We run a robotics laboratory that also shows its work at trade fairs and open days. We need a white humanoid robot for research and demonstrations, supplied on a castored display stand.

1. Quantity: 40 a year.
2. Standing height between 1.3 and 1.6 m. Robot and stand together weigh no more than 90 kg. White covers on face, chest, upper arms and thighs.
3. Each hand carries 2 kg at full reach, which is at least 650 mm from the shoulder. A hand can approach an object from any side, and an arm lifts sideways to at least 110 degrees from hanging.
4. The hands hold objects up to 70 mm wide.
5. Off its stand it walks indoors on dry floors and on ramps of up to 10 degrees, always under our gantry. The gantry's spreader bar has two hooks 230 mm apart, which take M8 eye bolts.
6. One person with the gantry can take it off the stand without tools.
7. It runs for 2 hours at an average of 300 W. Its energy store can be charged or exchanged while it is on the stand.
8. It sees both the floor in front of it and the people ahead.
9. One button on the robot cuts the power to every joint. On the stand it must not fall when the power is off.
10. The stand parks in our existing bays, which are 680 mm wide at floor level, with its castors at any angle.
11. With arms hanging and castors blocked, it withstands a horizontal push of a fifth of its weight at 1.2 m above the floor. It stays upright on a 10 degree ramp with both arms stretched forward and loaded.
12. Any joint's drive can be taken out as a unit with hand tools.

The maker is a general machine builder with milling, turning, sheet metal and welding in house. Its suppliers cast, mould, forge, extrude, print, cut, coat and assemble electronics.

**Design reasoning**

**What has to be carried**

I plan a robot of about 1.43 m from sole to crown. The mass budget is 71.5 kg: 48.5 for the robot and 23 for the stand. The pieces may come out heavier, at about 58 kg for the robot and 81 in all. I size the joints for the heavier figure until one has been weighed.

Three cases set the joints. The first is one leg carrying everything. The hips are 270 mm apart, so the standing hip's roll axis holds the upper body, 33 kg at 0.135 m, and the other leg, 12.4 kg at 0.27 m. That is 77 N·m. The second is the stretched arm. The payload gives 2 × 9.81 × 0.74 = 14.5 N·m at the shoulder, and the arm, an estimated 7.6 kg with its centre 0.28 m out, adds 21. The third is the wrist's pitch, at about 9 N·m.

**One drive in three sizes**

An arm needs six axes to meet an object from any side, and a seventh lets the elbow keep clear of the body. Legs of six, a waist and a two-axis neck bring the total to 29. One drive size for all would be simplest, but it would have to be the hip's. Its motor, gears and bearing weigh 1.43 kg against 0.37 for a small set. Three of them in a forearm, at 0.34, 0.42 and 0.51 m, would add 13 N·m to a shoulder that already needs 35. So I use one construction in three sizes:

- Large, 110 mm across, for waist, hips and knees: 2.55 N·m × 36 gives 85 N·m rated after losses, 150 peak.
- Medium, 80 mm, for shoulders, upper arms and elbows: 35 and 60 N·m.
- Small, 70 mm, for forearms, wrists, neck and ankles: 14 and 36 N·m.

Frameless motors, two-stage planetary sets and crossed roller bearings are bought. Housings, flanges, rotor hubs and covers are turned from bar, with some milling. At 1,160 modules a year that needs no tooling beyond simple fixtures. Each module fills from the rear, and its driver board plugs onto the motor's pins as the cover closes. The module comes out whole once its plug, its screws and the pieces that enclose it are off.

Passing cables through the joints fails on size. The leg bus is 7.5 mm thick, and the large module's fast sun gear has a pitch diameter of only 9 mm. The bus therefore runs outside, from module to module, with slack for each joint. A nylon saddle on each housing holds the cable ties, so that plug and board take no pull. Waist, neck yaw, shoulder pitch, upper arm and forearm get dowel stops beyond their range, so that a limp joint can't wind up its cable.

**Legs that don't hang on one side**

A shin carried by the knee's output alone would hang on one bearing, 24.5 mm off the leg's middle: 58 × 9.81 × 0.0245 = 14 N·m of tilt. I make the shin a fork instead. Its outer plate is on the output, and its inner plate turns with a bush on a 10 mm pin behind the drive. At hip and shoulder the roll module sits in a channel bracket, and a cheek on its rear closes that into a box.

Two ankle drives at the ankle itself would swing about the knee at 318 mm. In the calf, at 105 and 180 mm, they have about a fifth of that inertia. They drive the heel through cranks and tie rods: together they pitch the foot, against each other they roll it. The pair gives 28 N·m rated, which moves the point of support 49 mm from the ankle, and 72 peak, which moves it 127 mm.

Limb brackets are milled from 7075, and the plates of pelvis and torso are mostly milled from 6061. At 40 to 80 of a kind, castings would need patterns and still have their bearing and dowel seats machined. The covers are sintered nylon, painted. Twenty-six different shapes at this volume don't justify moulds, and printing lets screw posts and cable ways grow out of the walls.

**Hands, supply and sight**

A linear servo in each palm pushes a yoke that swings two cranks, and follower links keep the pads parallel. The pads open to 82 mm. At the rated 600 N each presses with about 69 N when nearly shut. With a friction of 0.5, two pads hold 69 N against the payload's 20.

The battery is 48 V and 630 Wh. It slides onto a keyed dock behind the abdomen panel, held by two screws, with four more in the panel. A charge socket is on the back. The stop button drops the contactor that feeds all six buses. One camera on the pelvis looks down by 40 degrees, and another looks out through a slit in the brow.

**The ring under the deck**

Brakes could hold the robot up without power, but they would lengthen the modules. A post under the pelvis does it for the body, with the soles 9 mm above the deck. A raised arm or leg would still drop on someone, so the driver boards short their motors when power fails: a capacitor on each board keeps the three lower transistors on for a while. How slowly the limb sinks, and whether the charge lasts until it is down, is to be tested before the robot's release. A ball lock pin secures it. With the gantry taking the weight, one person pulls the pin and lifts the robot 44 mm clear of the post.

The deck is 580 × 10 mm steel, and its 20.7 kg lie low. Four castors on a 555 mm circle, swivelled inward, would leave a tipping edge at 277.5 × cos 45° − 22 = 174 mm, which bears 14.5% of the weight at 1.2 m. Eight would give 277.5 × cos 22.5° − 22 = 234 mm and 19.5%. Eight castors reach a fifth on a circle of about 570 mm, but would then sweep some 685 mm, too wide for the bays. So the stand has twelve castors on 555 mm: 277.5 × cos 15° − 22 = 246 mm, 20.5% and a sweep of about 670.

Tipping over a castor that is swivelled outward puts at most 81 × 9.81 × 0.3 = 238 N·m on the post. Its slotted section has 2,990 mm³, so the stress is 80 MPa, against a yield of about 240.

**Order of assembly**

Castors, socket and post go on the deck. The pelvis is built round its three modules and pinned to the post. Legs follow from the hip down, then the torso frame with its electronics, neck, collar and shells. The battery goes in by its door, then come the head and last the arms.

**Against the list**

- Quantity: not shown. The processes suit 40 a year, but the machine hours for 1,160 modules are still to be worked out; not costed.
- Height: met, 1.43 m. Mass: met at 71.5 kg, and also at 81; to be weighed. White covers: met by helmet, chest shells, sleeves and thigh covers.
- Reach: met, about 735 mm to the tips with the hand open. Payload: to be tested. It takes about 35 N·m, all that the shoulder is rated for, so lifting draws on the peak torque. How long the motor bears that heat has to be worked out; if too briefly, the shoulder needs a stronger one.
- Approach from any side: to be tested. Seven axes allow it in principle, but the wrist's second axis swings only 60 degrees each way. Sideways lift: missed. The joint turns to 130 degrees, but between about 95 and 115 degrees the shoulder link is expected to brush its cable loop, and that can chafe through a 48 V supply. A way and a length that keep the loop clear of the link at every angle have to be worked out on a real arm. The model doesn't have them yet, and the robot's release waits for them.
- Objects of 70 mm: met, 82 mm.
- Walking and ramps: to be tested. The ankle pitches from −45 to 30 degrees and rolls 20 each way, but only 8 with the toe fully up.
- Gantry: met, two M8 sockets 230 mm apart. When the level head is turned about 65 degrees, its back comes within 8 mm of the slings' centre lines. So two slings of 6 mm wire rope, not in the model yet, are to come with the robot, which leaves 5 mm, and under the gantry the controller keeps the head from nodding back while it is turned.
- Off the stand without tools: met, as lock pin and eye bolts are worked by hand.
- Two hours: 630 / 300 = 2.1 h from a new, full battery; to be tested, with nothing left for ageing. A tenth of fade leaves 1.9 h, so the battery must grow, unless the buyer, still to be asked, counts from a new one. Charging and exchange on the stand: met.
- Sight: met. The pelvis camera is aimed at the floor 0.73 / tan 40° = 0.87 m ahead. The brow camera, dipped 10 degrees, meets a person 2 m away at 1.39 − 0.35 = 1.04 m.
- Stop button and power loss: met on the stand, but for a raised arm or leg. That still sinks against its shorted motors, and how slowly is to be tested. Off it the robot goes limp, and the gantry must hold it.
- Bays: met, 2 × (277.5 + 57.7) = 670 mm against 680.
- Push: to be tested. The edge gives 246 / 1200 = 20.5% against 20. With both arms out and loaded I expect about 14%. A fifth needs an edge at 240 mm, and the 6 mm to spare can go in the post's lean or an off-centre mass, so the stand must pass a push test.
- Ramp: to be tested. I estimate just under 14 degrees with the arms out, and between 12 and 13 if a leg is lifted too. The castors have no brakes, and the chocks that must block them aren't in the model yet.
- Drives out as units: met, as only screws, plugs and cable ties hold them.

The hip's pitch and yaw have no stop pins. A limp leg swings until it meets the body or the other leg. Whether its cables have the slack for that is to be tried by hand on the first robot. If not, both joints need stops too.

design.py (build123d, millimetres) builds the pieces and their assembly, and ends with product, the parts list, where each made piece names the folder of its shop programs. Its other words: bodies: what moves as one, the first standing still; joins: how the copies of a body hold; joints: a tree, each at 0 in the pose drawn; loops: pins that close a linkage; couples: gears, screws, belts and cables; cables: drawn only; order: each copy with the way it comes from, and how far; show: about six seconds of the product at work; yearly: how many are made in a year; spec: the ratings, loads, sizes and flows of such a product; drives: what moves each axis; tools: tool points with their payload; balances: it walks, flies, swims or balances. Part 1 of 5:

FILE: design.py
"""Humanoid robot with 29 rotary drives and two grippers, on its castered display stand. It faces -y; its left is +x."""

import functools
import math
from bisect import bisect
from dataclasses import dataclass, replace
from itertools import accumulate

from build123d import *


@dataclass(frozen=True)
class Module:
    """One size of joint module. Its mounting face is z = 0, the output points to +z and the bus socket to +x."""

    name: str
    od: float
    length: float  # mounting face to rear face
    plate: float  # thickness of the ring plate that it is screwed to
    pilot: float
    flange: float
    spigot: float  # on the output flange, centres the next link
    dowels: tuple  # through planet carrier, flange and link: diameter, length, circle, count
    seal: float  # outer diameter
    bearing: tuple  # crossed roller: bore, outer diameter, width, rollers' circle
    motor: tuple  # stator diameter, stack, end winding, stator bore, rotor bore
    gears: tuple  # slow and fast stage: outer diameter, module, teeth of the sun and of the ring
    torque: tuple  # motor's lasting; joint's rated and peak, N m
    amps: tuple  # at rated and at peak torque
    rpm: int
    mount: tuple  # screw patterns: thread, length, circle, count
    output: tuple
    ring: tuple
    rear: tuple
    rod: float  # length of the encoder rod
    pad: tuple  # radii of the thermal pad, over the driver's transistors
    flutes: int = 0  # along the drum
    boss: float = 0  # diameter of the bosses round the rear screws, if it has any

    @property
    def case(self):
        """Which housing and rear cover it takes."""
        return "Bossed" if self.boss else self.name

    @property
    def ratio(self):
        return round(math.prod(1 + ring / sun for _, _, sun, ring in self.gears))

    @property
    def board(self):
        """Radius of the driver board."""
        return self.od / 2 - BOARD_INSET

    @property
    def height(self):
        """Of the output face over the mounting face."""
        return self.plate + RUNNING_GAP

    @property
    def seat(self):
        """Depth of the face that the reducer is screwed to."""
        return LIP + self.bearing[2] + REGISTER

    @property
    def rotor_end(self):
        """Depth of the rotor's rear face."""
        return self.length - COVER_HEIGHT - ROTOR_ROOM

    @property
    def stack_front(self):
        """Depth of the stator's shoulder."""
        return self.rotor_end - ROTOR_TAIL - self.motor[1]


LARGE = Module("Large", 110, 66, 6, 74, 58, 16, (5, 24, 42, 2), 68, (50, 80, 13, 64.3), (100, 16, 5, 75, 65), ((76, 0.75, 18, 90), (54, 0.5, 18, 90)),
               (2.55, 85, 150), (12.5, 22), 65, (5, 16, 90, 6), (6, 25, 38, 6), (4, 12, 88, 6), (3, 12, 105, 6), 45, (26, 40.5))
MEDIUM = Module("Medium", 80, 62, 5, 54, 38, 8, (4, 20, 23, 2), 48, (30, 55, 10, 42.1), (70, 18, 5, 51, 42), ((52, 0.5, 18, 90), (34, 0.4, 18, 72)),
                (1.25, 35, 60), (8.2, 14), 95, (4, 12, 68, 6), (5, 25, 21, 4), (3, 10, 61, 6), (3, 12, 75, 4), 40, (13, 24), flutes=20)
SMALL = Module("Small", 70, 52, 5, 44, 30, 6, (3, 20, 18, 2), 38, (25, 41, 8, 32.7), (60, 10, 4.5, 43, 34), ((42, 0.4, 18, 90), (30, 0.35, 18, 72)),
               (0.5, 14, 36), (5.5, 14), 130, (4, 12, 57, 4), (4, 20, 18, 4), (3, 10, 49, 4), (3, 12, 65, 4), 30, (11.5, 19.5))
BOSSED = replace(LARGE, rear=(5, 25, 110, 5), boss=10)  # hip yaw and waist, where a leg or the torso hangs on the rear face alone
BOSS_LENGTH, BOSS_BLEND = 15, 3.2  # on the housing
FLUTE_R, FLUTE_DEPTH, FLUTE_LENGTH = 6.5, 0.8, 38
RUNNING_GAP = 1  # between a ring plate and the link that turns over it
LIP = 2  # holds the output bearing
REGISTER = 2  # length of every centring spigot
SEAL_WIDTH = 4
CLAMP_GAP = 0.2  # between output flange and carrier, so that their screws clamp the bearing
STATOR_RIM = 1.5  # shoulder under the laminations
AIR_GAP = 0.6
MAGNET_OVERHANG, ROTOR_TAIL = 0.5, 3.5  # of the rotor before and behind the stack; the end winding stays 1.5 or more off the board's screws
STATOR_KEY, STATOR_KEYWAY = 1.3, 1.5  # how far the key pin stands into the stator's notch, and that notch's depth
ROTOR_ROOM = 5  # rotor to driver board
RING_FLANGE = 3  # of the reducer
HUB_WEB, HUB_WALL, HUB_BACK, HUB_BOSS = 3, 1.2, 1.6, 15  # rotor hub
SUN_SHAFT, SUN_COLLAR, SUN_END, SUN_BORE = 12, 14.5, 10, 3.4
KEY_D, KEY_LENGTH = 3, 6  # round key, half in the sun shaft and half in the rotor hub
ROTOR_BEARING = (12, 21, 7)
ROD_D, MAGNET, MAGNET_GAP = 3, (4, 2), 2  # the output's encoder: rod, magnet, and from there to the board
CODE_DISC, CODE_TRACKS = (16, 30, 2), 11.25  # the rotor's encoder, and the radius midway between its two tracks
DOWEL_REACH = 4  # of the output's dowels into a link
REAR_DOWEL, REAR_DOWEL_SEAT = 3, 6  # diameter, and length in the housing
STOP_DOWEL, STOP_REACH, STOP_SCREW = (5, 12), 5.5, {4: 6, 5: 8}  # the dowel of an end stop, how far it stands out of its link, and the screws that it meets
COVER_HEIGHT, COVER_FLOOR, SCALLOP = 9, 2, 3.2
BOARD_INSET, BOARD_T, BOARD_BOSS, BOARD_ANGLES = 7, 1.6, 6, (60, 180, 300)  # driver board
MOTOR_PIN, MOTOR_PINS = 1.5, (114, 204, 284, 320, 331)  # three phases and the thermistor, spaced so that they fit one way only
PIN_SOCKET = (2.4, 4)
GAP_PAD_ARC, GAP_PAD_T = (76, 284), 3
SOCKET_SEAT, SOCKET_BODY, SOCKET_NOSE, SOCKET_T = 6, 16.6, 14.6, 5  # bus socket: length on its board, widths inside and in the cover's wall
SOCKET_LENGTH = SOCKET_SEAT + BOARD_INSET
SOCKET_ROW, SOCKET_PINS = 2.2, ((5.2, 1.9), (1.2, 0.9))  # supply and CAN pins: from the socket's middle, hole
TONGUE, PLUG, PLUG_BOOT, STRAIGHT_PLUG = (5.5, 11.8, 3), (10, 18, 9.6), 12.5, 16  # the boots end so far from the plug's middle

# Harness
LEG_BUS, ARM_BUS, USB, TWIN, MAIN = 7.5, 6.5, 3.5, 3.5, 5.5  # diameters
SADDLE_T, SADDLE_BAND, SADDLE_SCREW = 3.5, (5.3, 14.7), 12  # cable saddle: thickness, from and to in front of the plug's middle, screws beside it
HORN, HORN_WIDTH, HORN_T = (13.5, 24.5), 7, 2.5  # the seat under each cable, from and to beside the plug's middle
HORN_TOP = (PLUG[0] - LEG_BUS) / 2  # over the socket's mouth
ROLL_SOCKET, SWAY_SOCKET = 30, 75  # degrees from straight up: the sockets of the roll modules, and of the wrist yaw module
TIE_AT, TIE_BAND, TIE_HEAD = 19, (3.6, 1), (4, 5.5, 4)
TIES = {LEG_BUS: "Leg cable tie", ARM_BUS: "Arm cable tie", USB: "Hand cable tie"}

# Fits and holes
SLIP, BOND, PRESS, CHAMFER = 0.04, 0.05, 0.03, 0.4
EDGE_BREAK = 0.3  # on the cut edges that a hand meets, by chamfer mill or grinder; smaller pieces are tumbled
DOWEL_SLIP, DOWEL_PRESS = 0.03, 0.02  # reamed over and under a ground dowel
SEAL_PRESS, BUSH_PRESS = 0.2, 0.08  # as they are sold over their seats
PITCH = {2: 0.4, 2.5: 0.45, 3: 0.5, 4: 0.7, 5: 0.8, 6: 1, 8: 1.25, 10: 1.5}
TAP_DRILL = {2: 1.6, 2.5: 2.05, 3: 2.5, 4: 3.3, 5: 4.2, 6: 5, 8: 6.8, 10: 8.5}
CLEARANCE = {2: 2.4, 2.5: 2.9, 3: 3.4, 4: 4.5, 5: 5.5, 6: 6.6, 8: 9, 10: 11}
TAPPING_PILOT = 2.2  # for a 2.9 screw in nylon
SUNK_HEAD = 2.24  # ISO 10642 head, in thread diameters
ROOT_R, GUSSET_R = 1.5, 7.2  # in the corners of the hip's and the shoulder's links
CHEEK_T, CHEEK_RIM, CHEEK_SCREW_Z = 4, 13, 6  # the cheeks that close the hip and shoulder brackets
FOOT_T = 5  # plates that a module's rear face is screwed to
WALL, SKIN, RIM, PLAY = 2.2, 3, 4, 0.3  # printed covers: side wall, face, free-standing rim, room to the metal

# Stand; from here on heights are above the deck
CASTOR_HEIGHT, CASTOR_WHEEL, CASTOR_WIDTH, CASTOR_TRAIL = 74, 60, 54, 22
CASTOR_COUNT, CASTOR_CIRCLE = 12, 555  # a close ring, which keeps every tipping edge near the deck's rim
DECK_D, DECK_T, DECK_TURN = 580, 10, -11
CASTOR_SWING = 70  # from pointing along the rim
DECK = CASTOR_HEIGHT + DECK_T
POST_D, POST_WALL, POST_SLOT = 50, 3, 16
POST_SLOTS, POST_TURN = ((85, 235, 0), (355, 530, 90)), -45  # from, to, turned by; and how the post stands
SOCKET_D, SOCKET_HEIGHT, SOCKET_FLOOR = 60, 70, 16
SOCKET_SCREWS, SPIGOT_SCREWS = (6, 20, 34, 4), (5, 20, 30, 4)
SPIGOT_LENGTH, SPIGOT_COLLAR, POST_KEY = 50, 6, 30  # the key is a set screw that enters the post
CROSS_PIN, CROSS_PIN_X, CROSS_PIN_DROP = 8, 4, 34  # off centre, so that the robot goes on one way only

# Pelvis
HIP_Z = 667
PELVIS_HALF = LARGE.length + 0.5  # two hip pitch modules back to back
PELVIS_ROOM, PELVIS_T = 56, 8
PELVIS_DEPTH = PELVIS_ROOM + PELVIS_T
PELVIS_WAIST, PELVIS_CHIN, PELVIS_ARCH = -14, 45, (32, 40)  # below the waist the pelvis narrows, so that a swung leg can roll inward
PELVIS_SCREWS, WALL_SCREWS, WALL_SCREW_X = (-49, -39, 39, 49), (-6, 20, 46), 39
PELVIS_FRONT, PELVIS_BACK, PELVIS_COVER_CHIN, PELVIS_COVER_X = 78, 92, 51, (24, 54)
HIP_CABLE_WAY = (HIP_Z - 5, HIP_Z + 45)
PELVIS_BOTTOM = HIP_Z - PELVIS_ROOM - PELVIS_T
PELVIS_TOP = HIP_Z + PELVIS_ROOM + PELVIS_T
POST_TOP = PELVIS_BOTTOM - SPIGOT_COLLAR
WAIST_Z = PELVIS_TOP + LARGE.length + LARGE.height
FLOOR_CAMERA, CAMERA_SCREWS, CAMERA_DIP = (124, 12, 32), 88, 40  # the width, depth of the foot and height; it looks down by the dip
IMU, IMU_Y, IMU_SCREWS = (24, 20, 10), 45, 32

# Legs: reach is from an output face to the next axis, face from a limb's middle to a mounting face, drop from an axis to a rear face
HIP_REACH, HIP_FACE, HIP_WIDTH = 61.5, 27, 80
HIP_X = PELVIS_HALF + LARGE.height + HIP_REACH
HIP_DROP, HIP_LINK_R, HIP_LINK_HALF, LEG_T = 84, 30, 41, 8
HIP_LINK_T, HIP_FOOT_T, HIP_LINK_SCREW = 14, 7, 35  # plate, foot, and the length of the screws into the roll module
HIP_GUSSET, HIP_RELIEF = (36, 12, 70, GUSSET_R), (84, 3)  # half width, height, length, and the root radius beside it; diameter and depth of the hollow under the foot
THIGH, THIGH_WIDTH, THIGH_COLUMN, THIGH_NECK, THIGH_COVER_X = 262, 62, 14, 40, 12
THIGH_TOP = HIP_DROP + LARGE.length + LARGE.height
THIGH_ROWS = ((-30, 53, 58, 50, 4.5), (10, 56, 68, 52, 4.2), (55, 55, 67, 54, 3.4), (90, 54, 59, 54, 2.5), (111, 54, 55, 54, 2.1))  # height above the knee, half width, front, back, fullness
KNEE_FACE, KNEE_DISC, KNEE_ARCH, KNEE_NOTCH = LARGE.length / 2, 47, 57, (32, 12)
SHIN, CALF_DRIVES, ANKLE_EYE = 318, (105, 180), 14
SHIN_HALF, SHIN_STEP, SHIN_NECK = SMALL.length / 2, (58, 70), 22
KNEE_INSIDE, CHEEK_BOSS, CHEEK_SCREWS = KNEE_FACE + 9, 24, (-17, -7, 7, 17)  # the inner shin plate passes over the heads of the cheek's screws
KNEE_PIN, KNEE_BUSH = (10, 18), (12, 7, 18)  # seat, length and flange of the bush
CALF_CAP, KNEE_EYE = 6, 14  # how far a cap stands on its shin plate; the hole in the outer knee cover
GUARD_ROWS = ((-298, 33, 44, 20, 3.5), (-245, 36, 58, 20, 3.5), (-170, 43, 70, 20, 3.5), (-100, 46, 73, 20, 4), (-33, 48, 72, 20, 4.5))
GUARD_SCREWS, GUARD_SCREW_Y = (142.5, 245), 18  # below the knee
GUARD_FORK = (17, 50)  # half width of the cable's way through the upper rib, and how far forward it reaches
ANKLE_OFFSET = 14  # roll axis under the pitch axis
ANKLE_PIN, ANKLE_BUSH = (8, 16), (10, 5.5, 15)  # the four hardened journals; seat, length and flange of the bushes
ANKLE_PIN_SEAT, ANKLE_PUNCH = 10, 9  # how deep each is pressed in, and the way through the heel bar for the rear one and its punch
SHIN_SPACER, SPACER_DROP, SPACER_SCREWS = (12, 34), 275, (5, 16, 22)  # section, middle below the knee; thread, length and spacing
CROSS_DEPTH, LUG_T, LUG_R = 24, 7, 11
CRANK, CRANK_HUB, CRANK_BOSS, CRANK_CAP, HEEL, HEEL_HALF_BAR, HEEL_BAR = 38, 27, (16, 9), 24, 42, 33, 12
HEEL_DIP = 4  # the heel's screws dip outward, so that the leaning rods' ends tilt as far one way as the other
ROD_THREAD, ROD_END_WIDTH, ROD_END_REACH, ROD_END_BALL, ROD_END_THREAD = 6, 16, 30, 14, 10
TIE_ROD_D, TIE_ROD_THREAD, TIE_ROD_RELIEF, LOCK_NUT = 8, 17, (2, 4.6), 3  # the thread leaves 2 mm each way to set the length
TIE_ROD_TIP = ROD_END_REACH - ROD_END_THREAD  # from the ball's centre
TIE_ROD_X = (SHIN_HALF + SMALL.height + CRANK_BOSS[1] + ROD_END_WIDTH / 2, HEEL_HALF_BAR + ROD_END_WIDTH / 2)  # of the balls on crank and heel
FOOT_DROP, SOLE_T, TRAY_HEIGHT, TRAY_FLOOR, TRAY_RIM = 64, 8, 22, 5, 3  # the drop is from the roll axis to the ground
TRAY_Z = SOLE_T - FOOT_DROP
TOE, HEEL_END, TOE_HALF, HEEL_HALF = 165, 98, 59, 49
SHOE_ROWS = ((0, 0, 0, 0), (8, 0, 0.5, 0.5), (13, 0, 3, 2), (17, -0.5, 10, 4), (31, -5, 80, 9))  # height, tilt, set in at the toe and elsewhere
SHOE_OPENING = (38, -72, 62)
YOKE_SCREWS, SHOE_SCREWS = ((11, -3), (11, 29)), (-125, 78)

# Torso: the frame and all on it
SHOULDER_Z = 1097
TORSO_HALF, TORSO_SIDE, TORSO_DEPTH, TORSO_BASE, TORSO_SHEET, TORSO_TOP = 72, 6, 48, 8, 3, 1130
TORSO_FLOOR, TORSO_EDGE = WAIST_Z + TORSO_BASE, TORSO_HALF + TORSO_SIDE / 2
TORSO_SCREWS, TORSO_END_SCREWS = (850, 950, 1050), 34
CHEST_SCREWS = ((90, 975), (104, 1035))
PANEL_SCREWS = ((88, 832), (84, 912))
BACK_SCREWS = ((55, 825), (55, 1100))
BATTERY, BATTERY_FRONT, BATTERY_EAR, MAT_T = (140, 117, 125), 75, (85, 875), 2  # the height takes in the mat
COMPUTER, COMPUTER_Z, COMPUTER_SCREWS = (110, 56, 90), 1020, (92, 60)
POWER_BOARD, POWER_Z, POWER_SCREWS, STANDOFF = (140, 80), 895, (130, 70), 6
BUS_SOCKETS = {"left leg": (-26, -1), "waist": (0, -1), "right leg": (26, -1), "left arm": (-38, 1), "neck": (-14, 1), "right arm": (10, 1)}  # along the power board's lower or upper edge
SOCKETS = {"contactor in": (62, 8), "contactor out": (62, -7), "coil": (63, -22), "charger": (52, 33), "computer": (-4, 0),
           "converter": (-64, -23), "dump resistor": (-63, -9), "main switch": (-64, 5), "stop button": (-64, 20)}
DOCK, DOCK_AT, DOCK_PINS, DOCK_NOSE = (14, 26), (42, 4), (6, 3.2), (9, 20, 8)  # under the power board; its pins from its middle, and their holes
CONVERTER, CONTACTOR, SIDE_UNIT_Z, SIDE_UNIT_SCREWS = (58, 62, 22), (40, 62, 32), 895, 74
DUMP_RESISTOR, DUMP_AT, DUMP_SCREWS = (16, 50, 16), (40, 1010), 62
CORD_GRIP, CORD_GRIP_Y, CORD_GRIP_Z, CORD_SLOTS = (70, 15, 8), 61, 811, ((0, 6.2), (13, 3.2), (26, 7.2))  # each slot from the middle, and its width
HOIST_X, HOIST_Z, HOIST_THREAD, HOIST_BOSS = 115, 1158, 8, 20  # two eye bolts go in for lifting and for a fall tether, outside the sweep of the head
YOKE_WING, YOKE_TOP, YOKE_FRONT, YOKE_WELL = 1138, 1148, 60, (64, 51)  # the torso top: underside of its wings, top and front of its rim, half width and front of the well for the neck
FAN, FAN_T, FAN_SCREWS = 60, 15, 50
STOP_BUTTON, CHARGE_SOCKET, MAIN_SWITCH, PANEL_HOLE, BACK_SEAT = (0, 1095), (-45, 965), (45, 965), 16, 87
SHELL_WALL, POST, WAIST_HOLE = 3, 10, LARGE.od + 4
SHELL_SEAM, SHELL_LAP = 984, 8  # each shell is printed in two sections that are glued and painted over
CHEST_ROWS = (  # height, half width, front, back, fullness
    (798, 115, 82, 82, 3.6), (830, 120, 88, 88, 3.6), (890, 130, 95, 92, 3.6), (970, 140, 100, 95, 3.6), (1040, 143, 102, 95, 3.6),
    (1095, 142, 96, 92, 3.6), (1135, 136, 79, 83, 3.5), (1156, 118, 58, 72, 3.2), (1169, 84, 32, 56, 2.8), (1175, 40, 10, 32, 2.4))
PANEL_HALF, PANEL_TOP, PANEL_CORNER, PANEL_FOOT, PANEL_BORDER = 103, 946, 52, 20, 7
RELIEF = 0.7  # depth of a border that is sunk into a shell
COLLAR_HALF, COLLAR_FRONT, COLLAR_BACK, COLLAR_HOLE, COLLAR_SCREWS = 66, 72, 62, 52.5, 58

# Neck and head; head heights are above the neck's pitch axis
NECK_Y, NECK_Z, NECK_FACE = -8, 1205, SMALL.length / 2
NECK_REACH = NECK_Z - TORSO_TOP - SMALL.height
COWL_R, COWL_END, COWL_CREASE, NECK_LINK_R = 40, 38, 45, 30
COWL_WINDOW, COWL_LIP = 20, 32  # width of the window for the plug, and how far back the blunt lip over it reaches
COWL_STOP, NECK_STOPS, WAIST_STOPS = (42, 28), (30, 152), 17  # radius and angle, twice; angle from the front
WAIST_DOWEL = (8, 14)  # of the waist's end stops, pressed in flush with the top of the torso's base
HEAD_SEAT, HEAD_SCREWS, HEAD_WALL, HEAD_WIDEST = 48, 26, 2.5, 20
HEAD_ROWS = (  # height, half width, front, back, fullness in front and behind
    (HEAD_SEAT, 50, 60, 44, (3.5, 2.5)), (62, 63, 76, 62, (4, 2.5)), (85, 73, 80, 82, (4.5, 2.5)), (120, 79, 72, 100, (5, 2.5)), (155, 81, 60, 106, (5, 2.5)),
    (188, 80, 45, 100, (5, 2.5)), (212, 70, 28, 86, (3.6, 2.4)), (228, 52, 10, 68, (2.8, 2.3)), (238, 26, -6, 46, (2.3, 2.2)))
FACETS = (  # a point and the way out: face, chin, cheek, jaw
    ((0, -66, 88), (0, -98, 26)), ((0, -70, 73), (0, -75, -66)), ((63, -66, 88), (82, -57, 7)), ((63, -66, 88), (50, -52, -70)))
HELMET_EDGE = ((-32, 40), (42, 194), (120, 186))  # where the helmet meets the skull, seen from the side
BROW_Z, BROW_HALF, BROW_SLIT = 188, 62, 8
EAR, EAR_D = (58, 138), 60
HEAD_CAMERA, HEAD_CAMERA_Y, HEAD_CAMERA_DIP, MAST_Y, MAST_HALF = (72, 11, 14), -22, 10, -1, 70

# Arms
SHOULDER_REACH, SHOULDER_FACE, ARM_WIDTH, ARM_T = 47, 27, 44, 6
SHOULDER_X = TORSO_HALF + TORSO_SIDE + MEDIUM.length + MEDIUM.height + SHOULDER_REACH
SHOULDER_DROP, SHOULDER_LINK_R, SHOULDER_LINK_HALF = 61, 24, 38
SHOULDER_WIDTH, SHOULDER_LINK_T, SHOULDER_LINK_SCREW, SHOULDER_GUSSET = 58, 11, 30, (21, 8, 60, 3.2)  # as at the hip
PITCH_STOP_DOWELS, PITCH_STOP_SCREWS = (162, 198), (90, 150)  # end stops of the shoulder's pitch: angles on the bracket from its front, on the module from behind
DIMPLES = (7, 1, 30, 6)  # on the shoulder and hip covers: diameter, depth, circle, count
UPPER_ARM, ARM_COLUMN, COLUMN_WIDTH, ELBOW_FACE = 252, 14, 32, MEDIUM.length / 2
ARM_TOP = SHOULDER_DROP + MEDIUM.length + MEDIUM.height
SLEEVE_ROWS = ((48, 44, 36, 42, 3), (80, 43, 39, 42, 2.8), (100, 42, 41, 42, 2.7), (116, 42, 42, 42, 2.7))  # above the elbow
SLEEVE_SCREWS, SLEEVE_SCREW_X, STRIP = (72, 104), 28, (24, 60)
ELBOW_DROP, ELBOW_LINK_R, ELBOW_LINK_HALF = 62, 35, 18
FOREARM, WRIST_FACE, WRIST_WIDTH, WRIST_T = 168, 30, 36, 5
FOREARM_END = ELBOW_DROP + SMALL.length + SMALL.height
WRIST, WRIST_LINK_R, WRIST_LINK_END, HAND_FACE = 90, 31, 96, SMALL.length / 2
HAND_DROP, HAND_LINK_R, HAND_LINK_HALF, PALM_OFFSET = 50, 34, 30, 14
CAMERA_BRACKET, BRACKET_SCREWS = (40, 80, 23, 14), (44, 16)  # from and to below the axis, half width, depth

# Gripper: x is the way that it opens, and the palm's top is z = 0
PALM_HALF, PALM_T, PALM_LENGTH, PALM_SCREWS, PALM_TIE = 31, 16, 96, (48, 18), (24.5, -25)
CRANK_PIVOT, LINK_PIVOT, FINGER_LINK, KNUCKLE, LINK_T, GRIP_PIN = (24, -69), (9, -88), 56, (18, -28), 10, 4
GRIP_OPEN, GRIP_SHUT = 45, -1.7  # degrees from hanging straight
CRANK_TAIL, TAIL_KNOB = 14, 7
FINGER_LENGTH, FINGER_WIDTH, PAD_FACE, PAD = 46, 18, 7.3, (28, 18, 2)
SERVO, SERVO_TOP, SERVO_ROD, PALM_CABLE = (36, 20, 48), -6, 6, -14
GRIP_FORCE, GRIP_SPEED = (600, 800), 6

POSE = {"shoulder roll": (6, 7), "arm yaw": (107, -8), "forearm roll": (-57, 58), "wrist yaw": (3, 8), "hip roll": (-1.8, -1.8), "grip": (GRIP_OPEN, GRIP_SHUT)}


# ---- Smooth bodies ----


def section(x, y0, y1, z0, z1, n, mid, slope, side):
    """The outline across X at x: y0 to y1 wide at height mid, z0 to z1 high. n: 2 an ellipse, 3 full, 6 nearly square; (above, below) if they differ. Both halves lean in from mid by slope, the draft."""
    y, half, edges = (y0 + y1) / 2, (y1 - y0) / 2, []
    for high, power in zip((z1 - mid, z0 - mid), n if isinstance(n, tuple) else (n, n)):
        if abs(high) < 1e-6:
            edges.append(Edge.make_line((x, y1, mid), (x, y0, mid)))
            continue
        lean = min(slope * abs(high), 0.6 * half)
        turns = [k * math.pi / 400 for k in range(401)]
        rise = [abs(math.sin(t)) ** (2 / power) if 0 < k < 400 else 0 for k, t in enumerate(turns)]
        fine = [Vector(x, y + (half - lean * r) * math.copysign(abs(math.cos(t)) ** (2 / power), math.cos(t)), mid + high * r) for t, r in zip(turns, rise)]
        run = [0, *accumulate((b - a).length for a, b in zip(fine, fine[1:]))]
        spots = [(bisect(run, s := run[-1] * k / 12) - 1, s) for k in range(1, 12)]
        points = [fine[0], *(fine[i] + (fine[i + 1] - fine[i]) * ((s - run[i]) / (run[i + 1] - run[i])) for i, s in spots), fine[-1]]
        ways = [Vector(0, -lean, way * high).normalized() * (run[-1] / 12) for way in (1, -1)]
        edges.append(Edge.make_spline(points, ways, parameters=list(range(13)), scale=False))
    return Wire([edges[side < 0], Edge.make_line((x, y0, mid), (x, y1, mid))] if side else edges)


def rounded(s, depth, how):
    """Rows that close the end s over depth: a "dome", a barrel about "y" or "z" (which narrows at its tip, for draft), or "flat" with an edge of that radius."""
    x, y0, y1, z0, z1, n, mid = s
    y, out = (y0 + y1) / 2, []
    for f in (0.12, 0.2, 0.3, 0.4, 0.5, 0.6, 0.7, 0.8, 0.87, 0.93, 0.97, 0.99, 1):
        fy, fz = {"dome": (f, f), "y": (1, f), "z": (f, 1 - (1 - f) ** 4 * 1.3), "flat": (1, 1)}[how]
        edge = abs(depth) * (1 - f) * (how == "flat")
        out.append((x + depth * (1 - math.sqrt(1 - f * f)), y + (y0 - y) * fy + edge, y + (y1 - y) * fy - edge, mid + (z0 - mid) * fz + edge, mid + (z1 - mid) * fz - edge, n, mid))
    return out


def even(rows):
    """Rows at even steps, on curves that pass through the given ones and never overshoot them: a loft through uneven sections bulges."""
    flat = [(*r[:5], *(r[5] if isinstance(r[5], tuple) else (r[5], r[5])), r[6]) for r in rows]
    steps = [math.hypot(b[0] - a[0], max(abs(v - u) for u, v in zip(a[1:5], b[1:5]))) for a, b in zip(flat, flat[1:])]
    rates = [[(v - u) / h for u, v in zip(a, b)] for a, b, h in zip(flat, flat[1:], steps)]
    slopes = [rates[0], *([2 * p * q / (p + q) if p * q > 0 else 0 for p, q in zip(a, b)] for a, b in zip(rates, rates[1:])), rates[-1]]
    out, count = [], min(max(round(sum(steps) / 15), 20), 40)
    for i in range(count):
        s, k = i * sum(steps) / (count - 1), 0
        while k < len(steps) - 1 and s > steps[k]:
            s, k = s - steps[k], k + 1
        t, h = s / steps[k], steps[k]
        r = [(1 + 2 * t) * (1 - t) ** 2 * a + t * (1 - t) ** 2 * h * p + t * t * (3 - 2 * t) * b + t * t * (t - 1) * h * q for a, b, p, q in zip(flat[k], flat[k + 1], slopes[k], slopes[k + 1])]
        out.append((*r[:5], (r[5], r[6]), r[7]))
    return out


def laid(rows, wall, start, end, past):
    rows = [(*r[:5], r[5] if len(r) > 5 else 2.5, r[6] if len(r) > 6 else (r[3] + r[4]) / 2) for r in rows]
    if wall:
        slope = lambda k, i: (rows[min(k + 1, len(rows) - 1)][i] - rows[max(k - 1, 0)][i]) / (rows[min(k + 1, len(rows) - 1)][0] - rows[max(k - 1, 0)][0])
        rows = [(r[0], *(r[i] + wall * math.hypot(1, slope(k, i)) * (1 if i % 2 else -1) for i in range(1, 5)), *r[5:]) for k, r in enumerate(rows)]
    for way, how in ((1, start), (-1, end)):
        first, rest = (rows[0], rows[1:]) if way > 0 else (rows[-1], rows[-2::-1])
        first = (first[0] + way * (wall if how else -past * bool(wall)), *first[1:])
        rows = ((rounded(first, way * max(how[0] - wall, 1), how[1]) if how else [first]) + rest)[::way]
    return even(rows)


def body(rows, wall=0.0, start=None, end=None, side=0, past=1.0, draft=0.0, at=Plane.XY):
    """A smooth solid along X through rows (x, y0, y1, z0, z1, n, mid); n and mid may be left off; mid = z0 (a flat bottom) is for solid bodies with square or dome ends only.
    start, end: (depth, "dome", "y", "z" or "flat") closes that end inside the first or last x, round or with an edge radius, and the next row lies further in than depth; None cuts it square and leaves it open.
    With wall: the room inside, which runs past an open end. side: 1 or -1 gives only what lies above or below mid; a room then reaches 1 past it, so that a half shell is the one less the other. at: where X, Y and Z lie."""
    rows = [(*r[:6], r[6] - side * bool(wall)) for r in laid(rows, wall, start, end, past)]
    near = [(rows[max(k - 1, 0)], rows[min(k + 1, len(rows) - 1)]) for k in range(len(rows))]
    steep = [min(math.hypot(1, max(abs(b[1] - a[1]), abs(b[2] - a[2])) / (b[0] - a[0])), 4) for a, b in near]
    return Solid.make_loft([at * section(*r, math.tan(math.radians(draft)) * s, side) for r, s in zip(rows, steep)])


UPRIGHT = Plane((0, 0, 0), x_dir=(0, 0, 1), z_dir=(0, -1, 0))


@functools.cache
def upright(rows, wall=0.0, widest=0.0, **ends):
    """A body that is the same left and right, from rows (height, half width, front, back, fullness); it is widest at y = widest."""
    return body([(z, -half, half, -back, front, n, -widest) for z, half, front, back, n in rows], wall, at=UPRIGHT, **ends)


# ---- Sketches and holes that many pieces share ----

X, Y, Z = Vector(1, 0, 0), Vector(0, 1, 0), Vector(0, 0, 1)
FRONT_VIEW, SIDE_VIEW = Plane.XZ, Plane.YZ  # sketches in (x, z) and in (y, z)
FAR = 400  # beyond any piece
BASED = (Align.CENTER, Align.CENTER, Align.MIN)
HUNG = (Align.CENTER, Align.CENTER, Align.MAX)


def at(origin, z=Z, x=None):
    """A place, by where its origin lies and where its z and x axes point."""
    return Location(Plane(origin, x_dir=x, z_dir=z))


def polar(radius, degrees):
    return radius * math.cos(math.radians(degrees)), radius * math.sin(math.radians(degrees))


def circle_of(pattern, z=0.0, start=None):
    """The points of a screw pattern; +x lies midway between two of them."""
    _, _, circle, count = pattern
    return [(*polar(circle / 2, (180 / count if start is None else start) + k * 360 / count), z) for k in range(count)]


def outline(*points):
    with BuildSketch(mode=Mode.PRIVATE) as sketch:
        with BuildLine():
            Polyline(*points, close=True)
        make_face()
    return sketch.sketch


def paddle(radius, length, half):
    """A circle round the origin whose tangents run to a square end at x = length."""
    touch = polar(radius, math.degrees(math.atan2(half, length) + math.acos(radius / math.hypot(length, half))))
    with BuildSketch(mode=Mode.PRIVATE) as sketch:
        with BuildLine():
            Polyline((touch[0], -touch[1]), (length, -half), (length, half), touch)
            ThreePointArc(touch, (-radius, 0), (touch[0], -touch[1]))
        make_face()
    return sketch.sketch


def teardrop(a, radius_a, b, radius_b):
    """Two circles and what lies between their tangents."""
    a, b = Vector(a), Vector(b)
    way = math.degrees(math.atan2((b - a).Y, (b - a).X))
    spread = math.degrees(math.acos((radius_a - radius_b) / (b - a).length))
    on_a, on_b = (lambda turn: a + polar(radius_a, way + turn)), (lambda turn: b + polar(radius_b, way + turn))
    with BuildSketch(mode=Mode.PRIVATE) as sketch:
        with BuildLine():
            ThreePointArc(on_a(spread), on_a(180), on_a(-spread))
            Line(on_a(-spread), on_b(-spread))
            ThreePointArc(on_b(-spread), on_b(0), on_b(spread))
            Line(on_b(spread), on_a(spread))
        make_face()
    return sketch.sketch


def window(x0, x1, y0, y1, corner=0.0):
    with BuildSketch(mode=Mode.PRIVATE) as sketch:
        with Locations(((x0 + x1) / 2, (y0 + y1) / 2)):
            RectangleRounded(abs(x1 - x0), abs(y1 - y0), corner) if corner else Rectangle(abs(x1 - x0), abs(y1 - y0))
    return sketch.sketch


def block(x0, x1, y0, y1, z0, z1, mode=Mode.ADD):
    with Locations(((x0 + x1) / 2, (y0 + y1) / 2, (z0 + z1) / 2)):
        Box(abs(x1 - x0), abs(y1 - y0), abs(z1 - z0), mode=mode)


def turned(*points, mode=Mode.ADD):
    """Revolves the half section (radius, z) about z."""
    revolve(Plane.XZ * outline(*points), Axis.Z, mode=mode)


def bored(places, *section):
    """Cuts a hole of the half section (radius, depth) down from each place."""
    cutter = Solid.revolve(Face(Wire.make_polygon([(0, 0, 0), *((r, 0, -depth) for r, depth in section), (0, 0, -section[-1][1])])), 360, Axis.Z)
    with Locations(*places):
        add(cutter, mode=Mode.SUBTRACT)


def drilled(places, d, depth):
    bored(places, (d / 2, 0), (d / 2, depth))


def reamed(places, d, depth):
    """A hole with a lead-in."""
    bored(places, (d / 2 + CHAMFER, 0), (d / 2, CHAMFER), (d / 2, depth))


def tapped(places, thread, depth):
    """A blind thread, with the drilled hole that runs on under it."""
    bored(places, (thread / 2, 0), (thread / 2, depth), (TAP_DRILL[thread] / 2, depth), (TAP_DRILL[thread] / 2, depth + 2 * PITCH[thread]))


def countersunk(places, thread, depth):
    head, hole = SUNK_HEAD * thread / 2, CLEARANCE[thread] / 2
    bored(places, (head, 0), (hole, head - hole), (hole, depth))


def counterbored(places, thread, d, sunk, depth):
    bored(places, (d / 2, 0), (d / 2, sunk), (CLEARANCE[thread] / 2, sunk), (CLEARANCE[thread] / 2, depth))


def output_holes(m, seat, thick):
    """What a link needs to sit on a module's output flange at seat."""
    countersunk([seat * Pos(p) for p in circle_of(m.output, thick)], m.output[0], thick)
    reamed([seat * Rot(180, 0, 0)], m.spigot, thick)
    reamed([seat * at(p, -Z) for p in circle_of(m.dowels, 0, 0)], m.dowels[0] + DOWEL_SLIP, thick)


def mount_holes(m, seat):
    """What a ring plate needs to take a module's mounting face at seat."""
    reamed([seat * Rot(180, 0, 0)], m.pilot, m.plate)
    countersunk([seat * Pos(p) for p in circle_of(m.mount, m.plate)], m.mount[0], m.plate)


def rear_dowels(m, z=0.0):
    """Two, opposite each other in the middle of the housing's wall, and clear of the rear screws."""
    return [(*polar((m.od + m.motor[0]) / 4, (90 if m.boss else 360 / m.rear[3]) + half), z) for half in (0, 180)]


def rear_holes(m, seat, thick, located=True):
    """Holes for the screws into a module's rear face, and for its dowels; the module lies on the +z side of seat."""
    drilled([seat * Pos(p) for p in circle_of(m.rear)], CLEARANCE[m.rear[0]], thick)
    if located:
        reamed([seat * Pos(p) for p in rear_dowels(m)], REAR_DOWEL + DOWEL_SLIP, thick)


def stop_points(m, *angles, dowel=STOP_DOWEL):
    """Where a link carries the dowels of an end stop, just outside the module's pilot."""
    return [(*polar((m.pilot + dowel[0]) / 2 + 1, angle), 0) for angle in angles]


def stop_holes(m, *angles):
    reamed([at(p, -Z) for p in stop_points(m, *angles)], STOP_DOWEL[0] - DOWEL_PRESS, STOP_DOWEL[1] - STOP_REACH + 1.5)


def rounded_outline(*corners):
    """A polygon from corners (x, y, radius)."""
    with BuildSketch(mode=Mode.PRIVATE) as sketch:
        add(outline(*(c[:2] for c in corners)))
        for x, y, radius in corners:
            if radius:
                fillet(sketch.vertices().sort_by_distance((x, y, 0))[0], radius)
    return sketch.sketch


def both_sides(*corners):
    """Corners on the +x side, in order, and their mirror images back again."""
    return (*corners, *((-c[0], *c[1:]) for c in reversed(corners)))


def pairs(points):
    return [(side * x, other) for x, other in points for side in (1, -1)]


def grid(width, height):
    return pairs([(width / 2, height / 2), (width / 2, -height / 2)])


# ---- Joint modules: the made pieces ----


def socket_mouth(m):
    """The middle of the bus socket's mouth, with the module's own axes."""
    return Pos(m.od / 2, 0, COVER_HEIGHT - BOARD_T - SOCKET_T / 2 - m.length)


def saddle_screws(m, height=0.0):
    """On the housing's outside, or so far over it."""
    angle, z = math.degrees(math.asin(2 * SADDLE_SCREW / m.od)), socket_mouth(m).position.Z + sum(SADDLE_BAND) / 2
    return [Rot(0, 0, side * round(angle)) * at((m.od / 2 + height, 0, z), X) for side in (1, -1)]


def stator_key(m):
    """The tip of the pin that clocks the stator, and with it the motor's pins, to the cover's dowels."""
    return at((m.motor[0] / 2 - STATOR_KEY, 0, -m.stack_front - KEY_D), X)


def boss_outline(m, radius, play=0.0):
    """A circle with a boss round each rear screw."""
    with BuildSketch(mode=Mode.PRIVATE) as sketch:
        Circle(radius)
        if m.boss:
            with Locations(*circle_of(m.rear)):
                Circle(m.boss / 2 + play)
            fillet([v for v in sketch.vertices() if abs(math.hypot(v.X, v.Y) - radius) < 0.01 and abs(v.Y) > 1], BOSS_BLEND)
    return sketch.sketch


def rear_bosses(m, start, length):
    """A turned flange that is milled away but for the bosses."""
    if m.boss:
        inner, outer = m.od / 2 - 2, (m.rear[2] + m.boss) / 2 + 0.5
        turned((inner, start), (outer, start), (outer, start + length), (inner, start + length))
        with BuildSketch(Plane.XY.offset(start), mode=Mode.PRIVATE) as waste:
            Circle(outer + 1)
            add(boss_outline(m, m.od / 2), mode=Mode.SUBTRACT)
        extrude(waste.sketch, length, dir=Z, mode=Mode.SUBTRACT)


def housing(m):
    """Filled from the rear: output bearing, reducer, stator. All its seats are."""
    outer, stator, bearing, end = m.od / 2, (m.motor[0] + BOND) / 2, (m.bearing[1] + BOND) / 2, COVER_HEIGHT - m.length
    pilot, nose, seal, room = (m.pilot - SLIP) / 2, m.plate - 0.5, m.seal / 2, m.motor[0] / 2 - STATOR_RIM
    with BuildPart() as part:
        turned((seal + CHAMFER, nose), (pilot - CHAMFER, nose), (pilot, nose - CHAMFER), (pilot, 0), (outer - 1, 0), (outer, -1), (outer, end + CHAMFER), (outer - CHAMFER, end),
               (stator + CHAMFER, end), (stator, end + CHAMFER), (stator, -m.stack_front), (room, -m.stack_front), (room, -m.seat), (bearing + CHAMFER, -m.seat),
               (bearing, CHAMFER - m.seat), (bearing, -LIP), (seal - 1, -LIP), (seal - 1, 0), (seal, 0), (seal, nose - CHAMFER))
        tapped(circle_of(m.mount), m.mount[0], m.mount[1] - m.plate + 1.5)
        tapped([at(p, -Z) for p in circle_of(m.ring, -m.seat, 0)], m.ring[0], m.ring[1] - RING_FLANGE + 1.5)
        if m.flutes:
            with PolarLocations(outer + FLUTE_R - FLUTE_DEPTH, m.flutes, 180 / m.flutes):
                Cylinder(FLUTE_R, FLUTE_LENGTH, align=HUNG, mode=Mode.SUBTRACT)
        rear_bosses(m, end, BOSS_LENGTH)
        tapped([at(p, -Z) for p in circle_of(m.rear, end)], m.rear[0], BOSS_LENGTH - 4 if m.boss else 8)
        drilled([stator_key(m) * Pos(0, 0, KEY_LENGTH + 1)], KEY_D - DOWEL_PRESS, KEY_LENGTH + 1)
        drilled(saddle_screws(m, 1), 3, (m.od - m.motor[0]) / 2 + 2)
        drilled([at(p, -Z) for p in rear_dowels(m, end)], REAR_DOWEL - DOWEL_PRESS, REAR_DOWEL_SEAT + 1.5)
    return part.part


def output_flange(m):
    """Clamps the output bearing's split inner ring to the planet carrier; the seal runs on its rim."""
    rim, pilot, spigot, under, top = m.flange / 2, (m.bearing[0] + PRESS / 2) / 2, (m.spigot - SLIP) / 2, -LIP - REGISTER, m.height + REGISTER
    with BuildPart() as part:
        turned((0, top), (spigot - CHAMFER, top), (spigot, top - CHAMFER), (spigot, m.height), (rim - CHAMFER, m.height), (rim, m.height - CHAMFER), (rim, CHAMFER - LIP),
               (rim - CHAMFER, -LIP), (pilot, -LIP), (pilot, under + CHAMFER), (pilot - CHAMFER, under), (0, under))
        drilled(circle_of(m.output, m.height), CLEARANCE[m.output[0]], m.height - under)
        reamed(circle_of(m.dowels, m.height, 0), m.dowels[0] + DOWEL_SLIP, m.height - under)
    return part.part


def bearing_rear(m):
    """Where the rotor's hub meets its bearing."""
    return HUB_WEB + 1 - m.rotor_end


def key_seat(m):
    return Pos(SUN_END / 2, 0, bearing_rear(m) - KEY_LENGTH)


def rotor_hub(m):
    """A cup over the fast gear stage, keyed and bonded to the sun shaft. Its boss holds the rotor bearing against that shaft's collar."""
    seat, rear, front, back = (m.motor[4] - BOND) / 2, -m.rotor_end, MAGNET_OVERHANG - m.stack_front, -m.rotor_end - HUB_BACK
    spigot, bore, cup, web, boss = (CODE_DISC[0] - BOND) / 2, SUN_END / 2, m.motor[4] / 2 - HUB_WALL, HUB_WEB - m.rotor_end, bearing_rear(m)
    with BuildPart() as part:
        turned((cup, front), (seat - CHAMFER, front), (seat, front - CHAMFER), (seat, rear), (seat + 2, rear), (seat + 2, back), (spigot, back), (spigot, back - CODE_DISC[2]),
               (bore, back - CODE_DISC[2]), (bore, boss - CHAMFER), (bore + CHAMFER, boss), (HUB_BOSS / 2, boss), (HUB_BOSS / 2, web), (cup, web))
        drilled([key_seat(m) * Pos(0, 0, KEY_LENGTH)], KEY_D + BOND, FAR)
    return part.part


def board_points(m, z=0.0):
    return [(*polar(m.board - 4, angle), z) for angle in BOARD_ANGLES]


def motor_pins(m, z=0.0):
    """As the driver board has them."""
    return [(*polar(m.board - 3, angle), z) for angle in MOTOR_PINS]


def rear_cover(m):
    """Carries the driver board on three bosses. Between them its floor rises to the thermal pad, and the bus socket's shoulders lie behind its wall."""
    outer, spigot, room = m.od / 2, (m.motor[0] - SLIP) / 2, m.motor[0] / 2 - STATOR_RIM
    floor, seat, rim = COVER_FLOOR - m.length, COVER_HEIGHT - BOARD_T - m.length, COVER_HEIGHT - m.length
    with BuildPart() as part:
        turned((0, -m.length), (outer - 1, -m.length), (outer, 1 - m.length), (outer, rim - CHAMFER), (outer - CHAMFER, rim), (spigot, rim), (spigot, rim + REGISTER - CHAMFER),
               (spigot - CHAMFER, rim + REGISTER), (room, rim + REGISTER), (room, seat), (0, seat))
        rear_bosses(m, -m.length, COVER_HEIGHT)
        with BuildSketch(Plane.XY.offset(seat)) as pocket:
            Circle(m.board)
            with Locations(*board_points(m)):
                Circle(BOARD_BOSS / 2, mode=Mode.SUBTRACT)
            with PolarLocations(m.board, len(BOARD_ANGLES), BOARD_ANGLES[0]):  # the bosses grow out of the wall
                Rectangle(8, BOARD_BOSS, mode=Mode.SUBTRACT)
            fillet([v for v in pocket.vertices() if math.hypot(v.X, v.Y) > m.board - 0.1 and abs(v.Y) > 1], 2.6)
        extrude(amount=-GAP_PAD_T, mode=Mode.SUBTRACT)
        with BuildSketch(Plane.XY.offset(floor)) as well:
            Circle(m.pad[0] - 0.5)
            add(rounded_outline((0, -8, 0), (m.board + 0.5, -11, 2.6), (m.board + 0.5, 11, 2.6), (0, 8, 0)))
        extrude(well.sketch, COVER_HEIGHT, dir=Z, mode=Mode.SUBTRACT)
        block(room - 4, outer + 1, -SOCKET_NOSE / 2 - 0.2, SOCKET_NOSE / 2 + 0.2, floor, 0, Mode.SUBTRACT)
        block(room - 6, outer + 1, -13, 13, rim, 0, Mode.SUBTRACT)
        tapped(board_points(m, seat), 2, 4.4)
        drilled(circle_of(m.rear, rim), CLEARANCE[m.rear[0]], COVER_HEIGHT)
        drilled(rear_dowels(m, rim), REAR_DOWEL + DOWEL_SLIP, COVER_HEIGHT)
        if not m.boss:
            with BuildSketch(Plane.XY.offset(-m.length)):  # scallops for the screw heads
                with PolarLocations(m.rear[2] / 2 + 4, m.rear[3], 180 / m.rear[3]):
                    SlotCenterToCenter(8, 6)
            extrude(amount=SCALLOP, mode=Mode.SUBTRACT)
    return part.part


def make_large_housing():
    return housing(LARGE)


def make_bossed_housing():
    return housing(BOSSED)


def make_medium_housing():
    return housing(MEDIUM)


def make_small_housing():
    return housing(SMALL)


def make_large_output_flange():
    return output_flange(LARGE)


def make_medium_output_flange():
    return output_flange(MEDIUM)


def make_small_output_flange():
    return output_flange(SMALL)


def make_large_rotor_hub():
    return rotor_hub(LARGE)


def make_medium_rotor_hub():
    return rotor_hub(MEDIUM)


def make_small_rotor_hub():
    return rotor_hub(SMALL)


def make_large_rear_cover():
    return rear_cover(LARGE)


def make_bossed_rear_cover():
    return rear_cover(BOSSED)


def make_medium_rear_cover():
    return rear_cover(MEDIUM)


def make_small_rear_cover():
    return rear_cover(SMALL)


def socket_holes(seats):
    for y, d in SOCKET_PINS:
        drilled([seat * Pos(SOCKET_ROW, side * y) for seat in seats for side in (1, -1)], d, BOARD_T)


def driver_socket(m):
    return Pos(m.board - SOCKET_SEAT, 0, BOARD_T)


def driver_board(m):
    """Its top faces the cover; the angle sensors are on its underside."""
    with BuildPart() as part:
        Cylinder(m.board, BOARD_T, align=BASED)
        drilled(board_points(m, BOARD_T), 2.2, BOARD_T)
        drilled(motor_pins(m, BOARD_T), PIN_SOCKET[0] + 0.1, BOARD_T)
        socket_holes([driver_socket(m)])
    return part.part


def make_large_driver_board():
    return driver_board(LARGE)


def make_medium_driver_board():
    return driver_board(MEDIUM)


def make_small_driver_board():
    return driver_board(SMALL)

def thermal_pad(m):
    """Lies on the power stage's copper, and leads its heat into the rear cover; transistors and shunts press into it."""
    with BuildPart() as part:
        with BuildSketch():
            with BuildLine():
                CenterArc((0, 0), sum(m.pad) / 2, GAP_PAD_ARC[0], GAP_PAD_ARC[1] - GAP_PAD_ARC[0])
            trace(line_width=m.pad[1] - m.pad[0])
        extrude(amount=GAP_PAD_T, dir=Z)
    return part.part


def make_large_thermal_pad():
    return thermal_pad(LARGE)


def make_medium_thermal_pad():
    return thermal_pad(MEDIUM)


def make_small_thermal_pad():
    return thermal_pad(SMALL)


def cable_saddle(m):
    """Screwed to the housing. The bus is tied to a horn on each side of the plug, so that a joint bends and pulls the cable, and not plug or board."""
    radius, level, top, (start, end) = m.od / 2, socket_mouth(m).position.Z, m.od / 2 + HORN_TOP, SADDLE_BAND
    with BuildPart() as part:
        with BuildSketch(Plane.XY.offset(level + start)):
            Circle(radius + SADDLE_T)
            add(window(0, FAR, -HORN[1], HORN[1]), mode=Mode.INTERSECT)
        extrude(amount=end - start)
        for side in (1, -1):
            horn = rounded_outline((0, side * HORN[0], 0), (top, side * HORN[0], 0), (top, side * HORN[1], 3), (0, side * HORN[1], 0))
            extrude(Pos(0, 0, level - HORN_WIDTH / 2) * horn, HORN_WIDTH / 2 + end, dir=Z)
            slot = side * (TIE_AT - TIE_BAND[0] / 2 - PLAY), side * (TIE_AT + TIE_BAND[0] / 2 + PLAY)
            block(0, top - HORN_T, *slot, -FAR, level + start, Mode.SUBTRACT)
            block(0, FAR, *slot, level + HORN_WIDTH / 2, level + start, Mode.SUBTRACT)
        Cylinder(radius, FAR, mode=Mode.SUBTRACT)
        drilled([(0, 0, COVER_HEIGHT - m.length)], m.od + 1, COVER_HEIGHT)  # the rear cover comes off under it
        counterbored(saddle_screws(m, 2 * SADDLE_T), 3, 6.2, SADDLE_T + 0.2, 3 * SADDLE_T)
    return part.part


def make_large_cable_saddle():
    return cable_saddle(LARGE)


def make_medium_cable_saddle():
    return cable_saddle(MEDIUM)


def make_small_cable_saddle():
    return cable_saddle(SMALL)




def make_ring(bore, outer, width):
    with BuildPart() as part:
        Cylinder(outer / 2, width, align=BASED)
        Hole(bore / 2)
    return part.part


def make_roller_outer_ring(m):
    _, outer, width, circle = m.bearing
    track, vee = circle / 2 + 0.25, width / 4
    with BuildPart() as part:
        turned((track, 0), (outer / 2, 0), (outer / 2, width), (track, width), (track, width / 2 + vee), (track + vee, width / 2), (track, width / 2 - vee))
    return part.part


def make_roller_inner_ring(m):
    """The row of crossed rollers is drawn as one ridge"""
    bore, _, width, circle = m.bearing
    track, vee = circle / 2 - 0.25, width / 4
    with BuildPart() as part:
        turned((bore / 2, 0), (track, 0), (track, width / 2 - vee), (track + vee, width / 2), (track, width / 2 + vee), (track, width), (bore / 2, width))
    return part.part


def make_output_seal(m):
    shaft, outer = m.flange / 2, (m.seal + SEAL_PRESS) / 2
    with BuildPart() as part:
        turned((outer, 0), (outer, SEAL_WIDTH), (shaft + 0.8, SEAL_WIDTH), (shaft, 1), (shaft + 1.2, 1), (shaft + 1.8, SEAL_WIDTH - 1), (outer - 1, SEAL_WIDTH - 1), (outer - 1, 0))
    return part.part


def stage_depths(m):
    """Where the slow stage begins and ends, and where the fast stage ends."""
    return m.seat + 0.5, m.stack_front - MAGNET_OVERHANG - 3, -bearing_rear(m) - ROTOR_BEARING[2] - 1


def pitch_radii(m):
    """Of sun and ring, in the slow and in the fast stage."""
    return [(module * sun / 2, module * ring / 2) for _, module, sun, ring in m.gears]


def make_ring_gear(m):
    """The reducer's case, with the ring gears of both stages and the seat of the rotor bearing."""
    (_, slow_end, fast_end), ((_, slow_ring), (_, fast_ring)) = stage_depths(m), pitch_radii(m)
    slow, fast, register, flange = m.gears[0][0] / 2, m.gears[1][0] / 2, (m.bearing[1] + BOND - SLIP) / 2, m.motor[0] / 2 - STATOR_RIM - 0.3
    front, back, boss_end, bearing = REGISTER - m.seat, -m.seat - RING_FLANGE, bearing_rear(m), (ROTOR_BEARING[1] + BOND) / 2
    with BuildPart() as part:
        turned((slow_ring, front), (register, front), (register, -m.seat), (flange, -m.seat), (flange, back), (slow, back), (slow, -slow_end - 2), (fast, -slow_end - 2),
               (fast, -fast_end - 1), (bearing + 2.5, -fast_end - 1), (bearing + 2.5, boss_end), (bearing, boss_end), (bearing, -fast_end - 1), (bearing - 1.5, -fast_end - 1),
               (bearing - 1.5, -fast_end), (fast_ring, -fast_end), (fast_ring, -slow_end - 0.5), (slow_ring, -slow_end - 0.5))
        drilled(circle_of(m.ring, -m.seat, 0), CLEARANCE[m.ring[0]], RING_FLANGE)
    return part.part


def make_planet_carrier(m):
    """The output hub. The planets of both stages and the hollow slow sun turn on their own, but are drawn as one with it, just inside their pitch circles"""
    (slow_start, slow_end, fast_end), (slow, fast) = stage_depths(m), pitch_radii(m)
    hub, shoulder, face = (m.bearing[0] + PRESS / 2) / 2, REGISTER - m.seat, -LIP - REGISTER - CLAMP_GAP
    with BuildPart() as part:
        turned((0, face), (hub, face), (hub, shoulder), (hub + 3, shoulder), (hub + 3, -slow_start), (0, -slow_start))
        for (sun, ring), top, bottom in ((slow, slow_start, slow_end), (fast, slow_end + 1, fast_end - 0.3)):
            with Locations((0, 0, -top)):
                with PolarLocations((ring + sun) / 2, 3):
                    Cylinder((ring - sun) / 2 - 0.2, bottom - top, align=HUNG)
        with Locations((0, 0, -slow_start)):  # the slow stage's sun, on the fast stage's carrier
            Cylinder(slow[0], slow_end - slow_start, align=HUNG)
        with Locations((0, 0, -slow_end)):
            Cylinder(fast[1] - 1, 1, align=HUNG)
        drilled(circle_of(m.output, face), m.output[0], m.seat + face)
        drilled(circle_of(m.dowels, face, 0), m.dowels[0] - DOWEL_PRESS, face - dowel_tip(m) + 1)
        drilled([(0, 0, m.rod + magnet_base(m))], ROD_D + BOND, m.rod)
    return part.part


def dowel_tip(m):
    return m.height + DOWEL_REACH - m.dowels[1]


def magnet_base(m):
    return MAGNET[1] + MAGNET_GAP - m.rotor_end - ROTOR_ROOM


def make_sun_shaft(m):
    """It ends short of the output's magnet."""
    (_, slow_end, fast_end), sun = stage_depths(m), pitch_radii(m)[1][0]
    front, step, end, journal, seat = -slow_end - 1.3, bearing_rear(m) + 0.2, magnet_base(m) + 0.5, (SUN_SHAFT - BOND) / 2, (SUN_END - BOND) / 2
    with BuildPart() as part:
        turned((SUN_BORE / 2, front), (sun, front), (sun, -fast_end), (SUN_COLLAR / 2, -fast_end), (SUN_COLLAR / 2, -fast_end - 1), (journal, -fast_end - 1),
               (journal, step), (seat, step), (seat, end), (SUN_BORE / 2, end))
        drilled([key_seat(m) * Pos(0, 0, KEY_LENGTH)], KEY_D + BOND, KEY_LENGTH)
    return part.part


def make_stator_stack(m):
    """The notch in its back is the datum of the terminal pins."""
    radius, half = m.motor[0] / 2, (KEY_D + BOND) / 2
    with BuildPart() as part:
        add(make_ring(m.motor[3], m.motor[0], m.motor[1]))
        block(radius - STATOR_KEYWAY, radius, -half, half, 0, m.motor[1], Mode.SUBTRACT)
    return part.part


def make_stator_windings(m):
    """The end windings on both faces of the stack, with the terminal pins that are potted into them."""
    stator, stack, tall, bore, _ = m.motor
    inner, outer, tip = bore / 2 + 1.3, stator / 2 - STATOR_RIM - 0.5, -ROTOR_TAIL - ROTOR_ROOM - PIN_SOCKET[1] + 1
    with BuildPart() as part:
        for face, way in ((0, -1), (stack, 1)):
            turned((inner, face), (outer, face), (outer, face + way * (tall - 1)), (outer - 1, face + way * tall), (inner + 1, face + way * tall), (inner, face + way * (tall - 1)))
        with Locations(*(Rot(180, 0, 0) * Pos(p) for p in motor_pins(m))):
            Cylinder(MOTOR_PIN / 2, -tip, align=BASED)
    return part.part


def make_pin_socket():
    """Soldered in the board from below, where its funnel takes a motor pin."""
    outer, bore = PIN_SOCKET[0] / 2, MOTOR_PIN / 2
    with BuildPart() as part:
        turned((0, PIN_SOCKET[1]), (outer, PIN_SOCKET[1]), (outer, 0), (outer + 0.4, 0), (outer + 0.4, -0.5), (bore + 0.5, -0.5), (bore, 0), (bore, PIN_SOCKET[1] - 0.4), (0, PIN_SOCKET[1] - 0.4))
    return part.part


def make_rotor(m):
    return make_ring(m.motor[4], m.motor[3] - 2 * AIR_GAP, m.motor[1] + MAGNET_OVERHANG + ROTOR_TAIL)


def tongue(play, mode):
    """With one corner cut off, so that it goes in one way only."""
    length, half, top = TONGUE[0] + play, TONGUE[1] / 2 + play, TONGUE[2] / 2 + play
    extrude(SIDE_VIEW * outline((-half, -top), (half, -top), (half, top - 1.5), (half - 1.5, top), (-half, top)), length, dir=-X, mode=mode)


def make_bus_socket():
    """About the middle of its mouth."""
    with BuildPart() as part:
        block(-SOCKET_LENGTH, 0, -SOCKET_NOSE / 2, SOCKET_NOSE / 2, -SOCKET_T / 2, SOCKET_T / 2)
        block(-SOCKET_LENGTH, 0.3 - BOARD_INSET, -SOCKET_BODY / 2, SOCKET_BODY / 2, -SOCKET_T / 2, SOCKET_T / 2)
        tongue(0.1, Mode.SUBTRACT)
    return part.part


def plug_body(length):
    """Pressing its ribbed sides frees the two latches, which are not drawn"""
    with BuildPart() as part:
        extrude(window(0, length, -PLUG[1] / 2, PLUG[1] / 2, 1), PLUG[2] / 2, both=True)
        tongue(0, Mode.ADD)
    return part.part


def make_bus_plug():
    """Moulded on the cable, which comes in by one boot and goes on by the other."""
    with BuildPart() as part:
        add(plug_body(PLUG[0]))
        with Locations(*(at((PLUG[0] / 2, side * PLUG[1] / 2, 0), side * Y) for side in (1, -1))):
            Cone(4.6, 4.1, PLUG_BOOT - PLUG[1] / 2, align=BASED)
    return part.part


def make_straight_bus_plug():
    return plug_body(STRAIGHT_PLUG)


def make_cable_tie(d):
    """Drawn tight round a saddle's horn, whose top is x = 0, and a cable along y; its tail is cut off."""
    (width, thick), half = TIE_BAND, max(HORN_WIDTH, d) / 2
    with BuildPart() as part:
        with BuildSketch(FRONT_VIEW):
            for out, mode in ((thick, Mode.ADD), (0, Mode.SUBTRACT)):
                low, high, side, crown = -HORN_T - out, d + out, half + out, d / 2 - 0.2 + out
                add(rounded_outline((low, -side, out), (high, -side, crown), (high, side, crown), (low, side, out)), mode=mode)
        extrude(amount=width / 2, both=True)
        block(0.5, 0.5 + TIE_HEAD[0], -TIE_HEAD[1] / 2, TIE_HEAD[1] / 2, half + thick / 2, half + TIE_HEAD[2])
    return part.part


# ---- Standard parts ----

HEADS = {  # thread: head diameter, head height, key
    "ISO4762": {2: (3.8, 2, 1.5), 2.5: (4.5, 2.5, 2), 3: (5.5, 3, 2.5), 4: (7, 4, 3), 5: (8.5, 5, 4), 6: (10, 6, 5), 8: (13, 8, 6)},
    "ISO7380": {3: (5.7, 1.65, 2), 4: (7.6, 2.2, 2.5), 6: (10.5, 3.3, 4)},
    "ISO10642": {3: (6.72, 1.86, 2), 4: (8.96, 2.48, 2.5), 5: (11.2, 3.1, 3), 6: (13.44, 3.72, 4)}}


def make_screw(standard, thread, length):
    head, height, key = HEADS[standard][thread]
    crown = {"ISO4762": [(head / 2, 0), (head / 2, height)], "ISO7380": [(head / 2, 0), (head / 2, 0.3), (head * 0.4, height * 0.65), (key * 0.65, height)], "ISO10642": [(head / 2, 0)]}[standard]
    top = crown[-1][1]
    with BuildPart() as part:
        turned((0, -length), (thread / 2, -length), (thread / 2, top - height), *crown, (0, top))
        with BuildSketch(Plane.XY.offset(top)):
            RegularPolygon(key / 2, 6, major_radius=False)
        extrude(amount=-0.55 * height, mode=Mode.SUBTRACT)
    return part.part


def make_pin(d, length):
    with BuildPart() as part:
        Cylinder(d / 2, length, align=BASED)
    return part.part
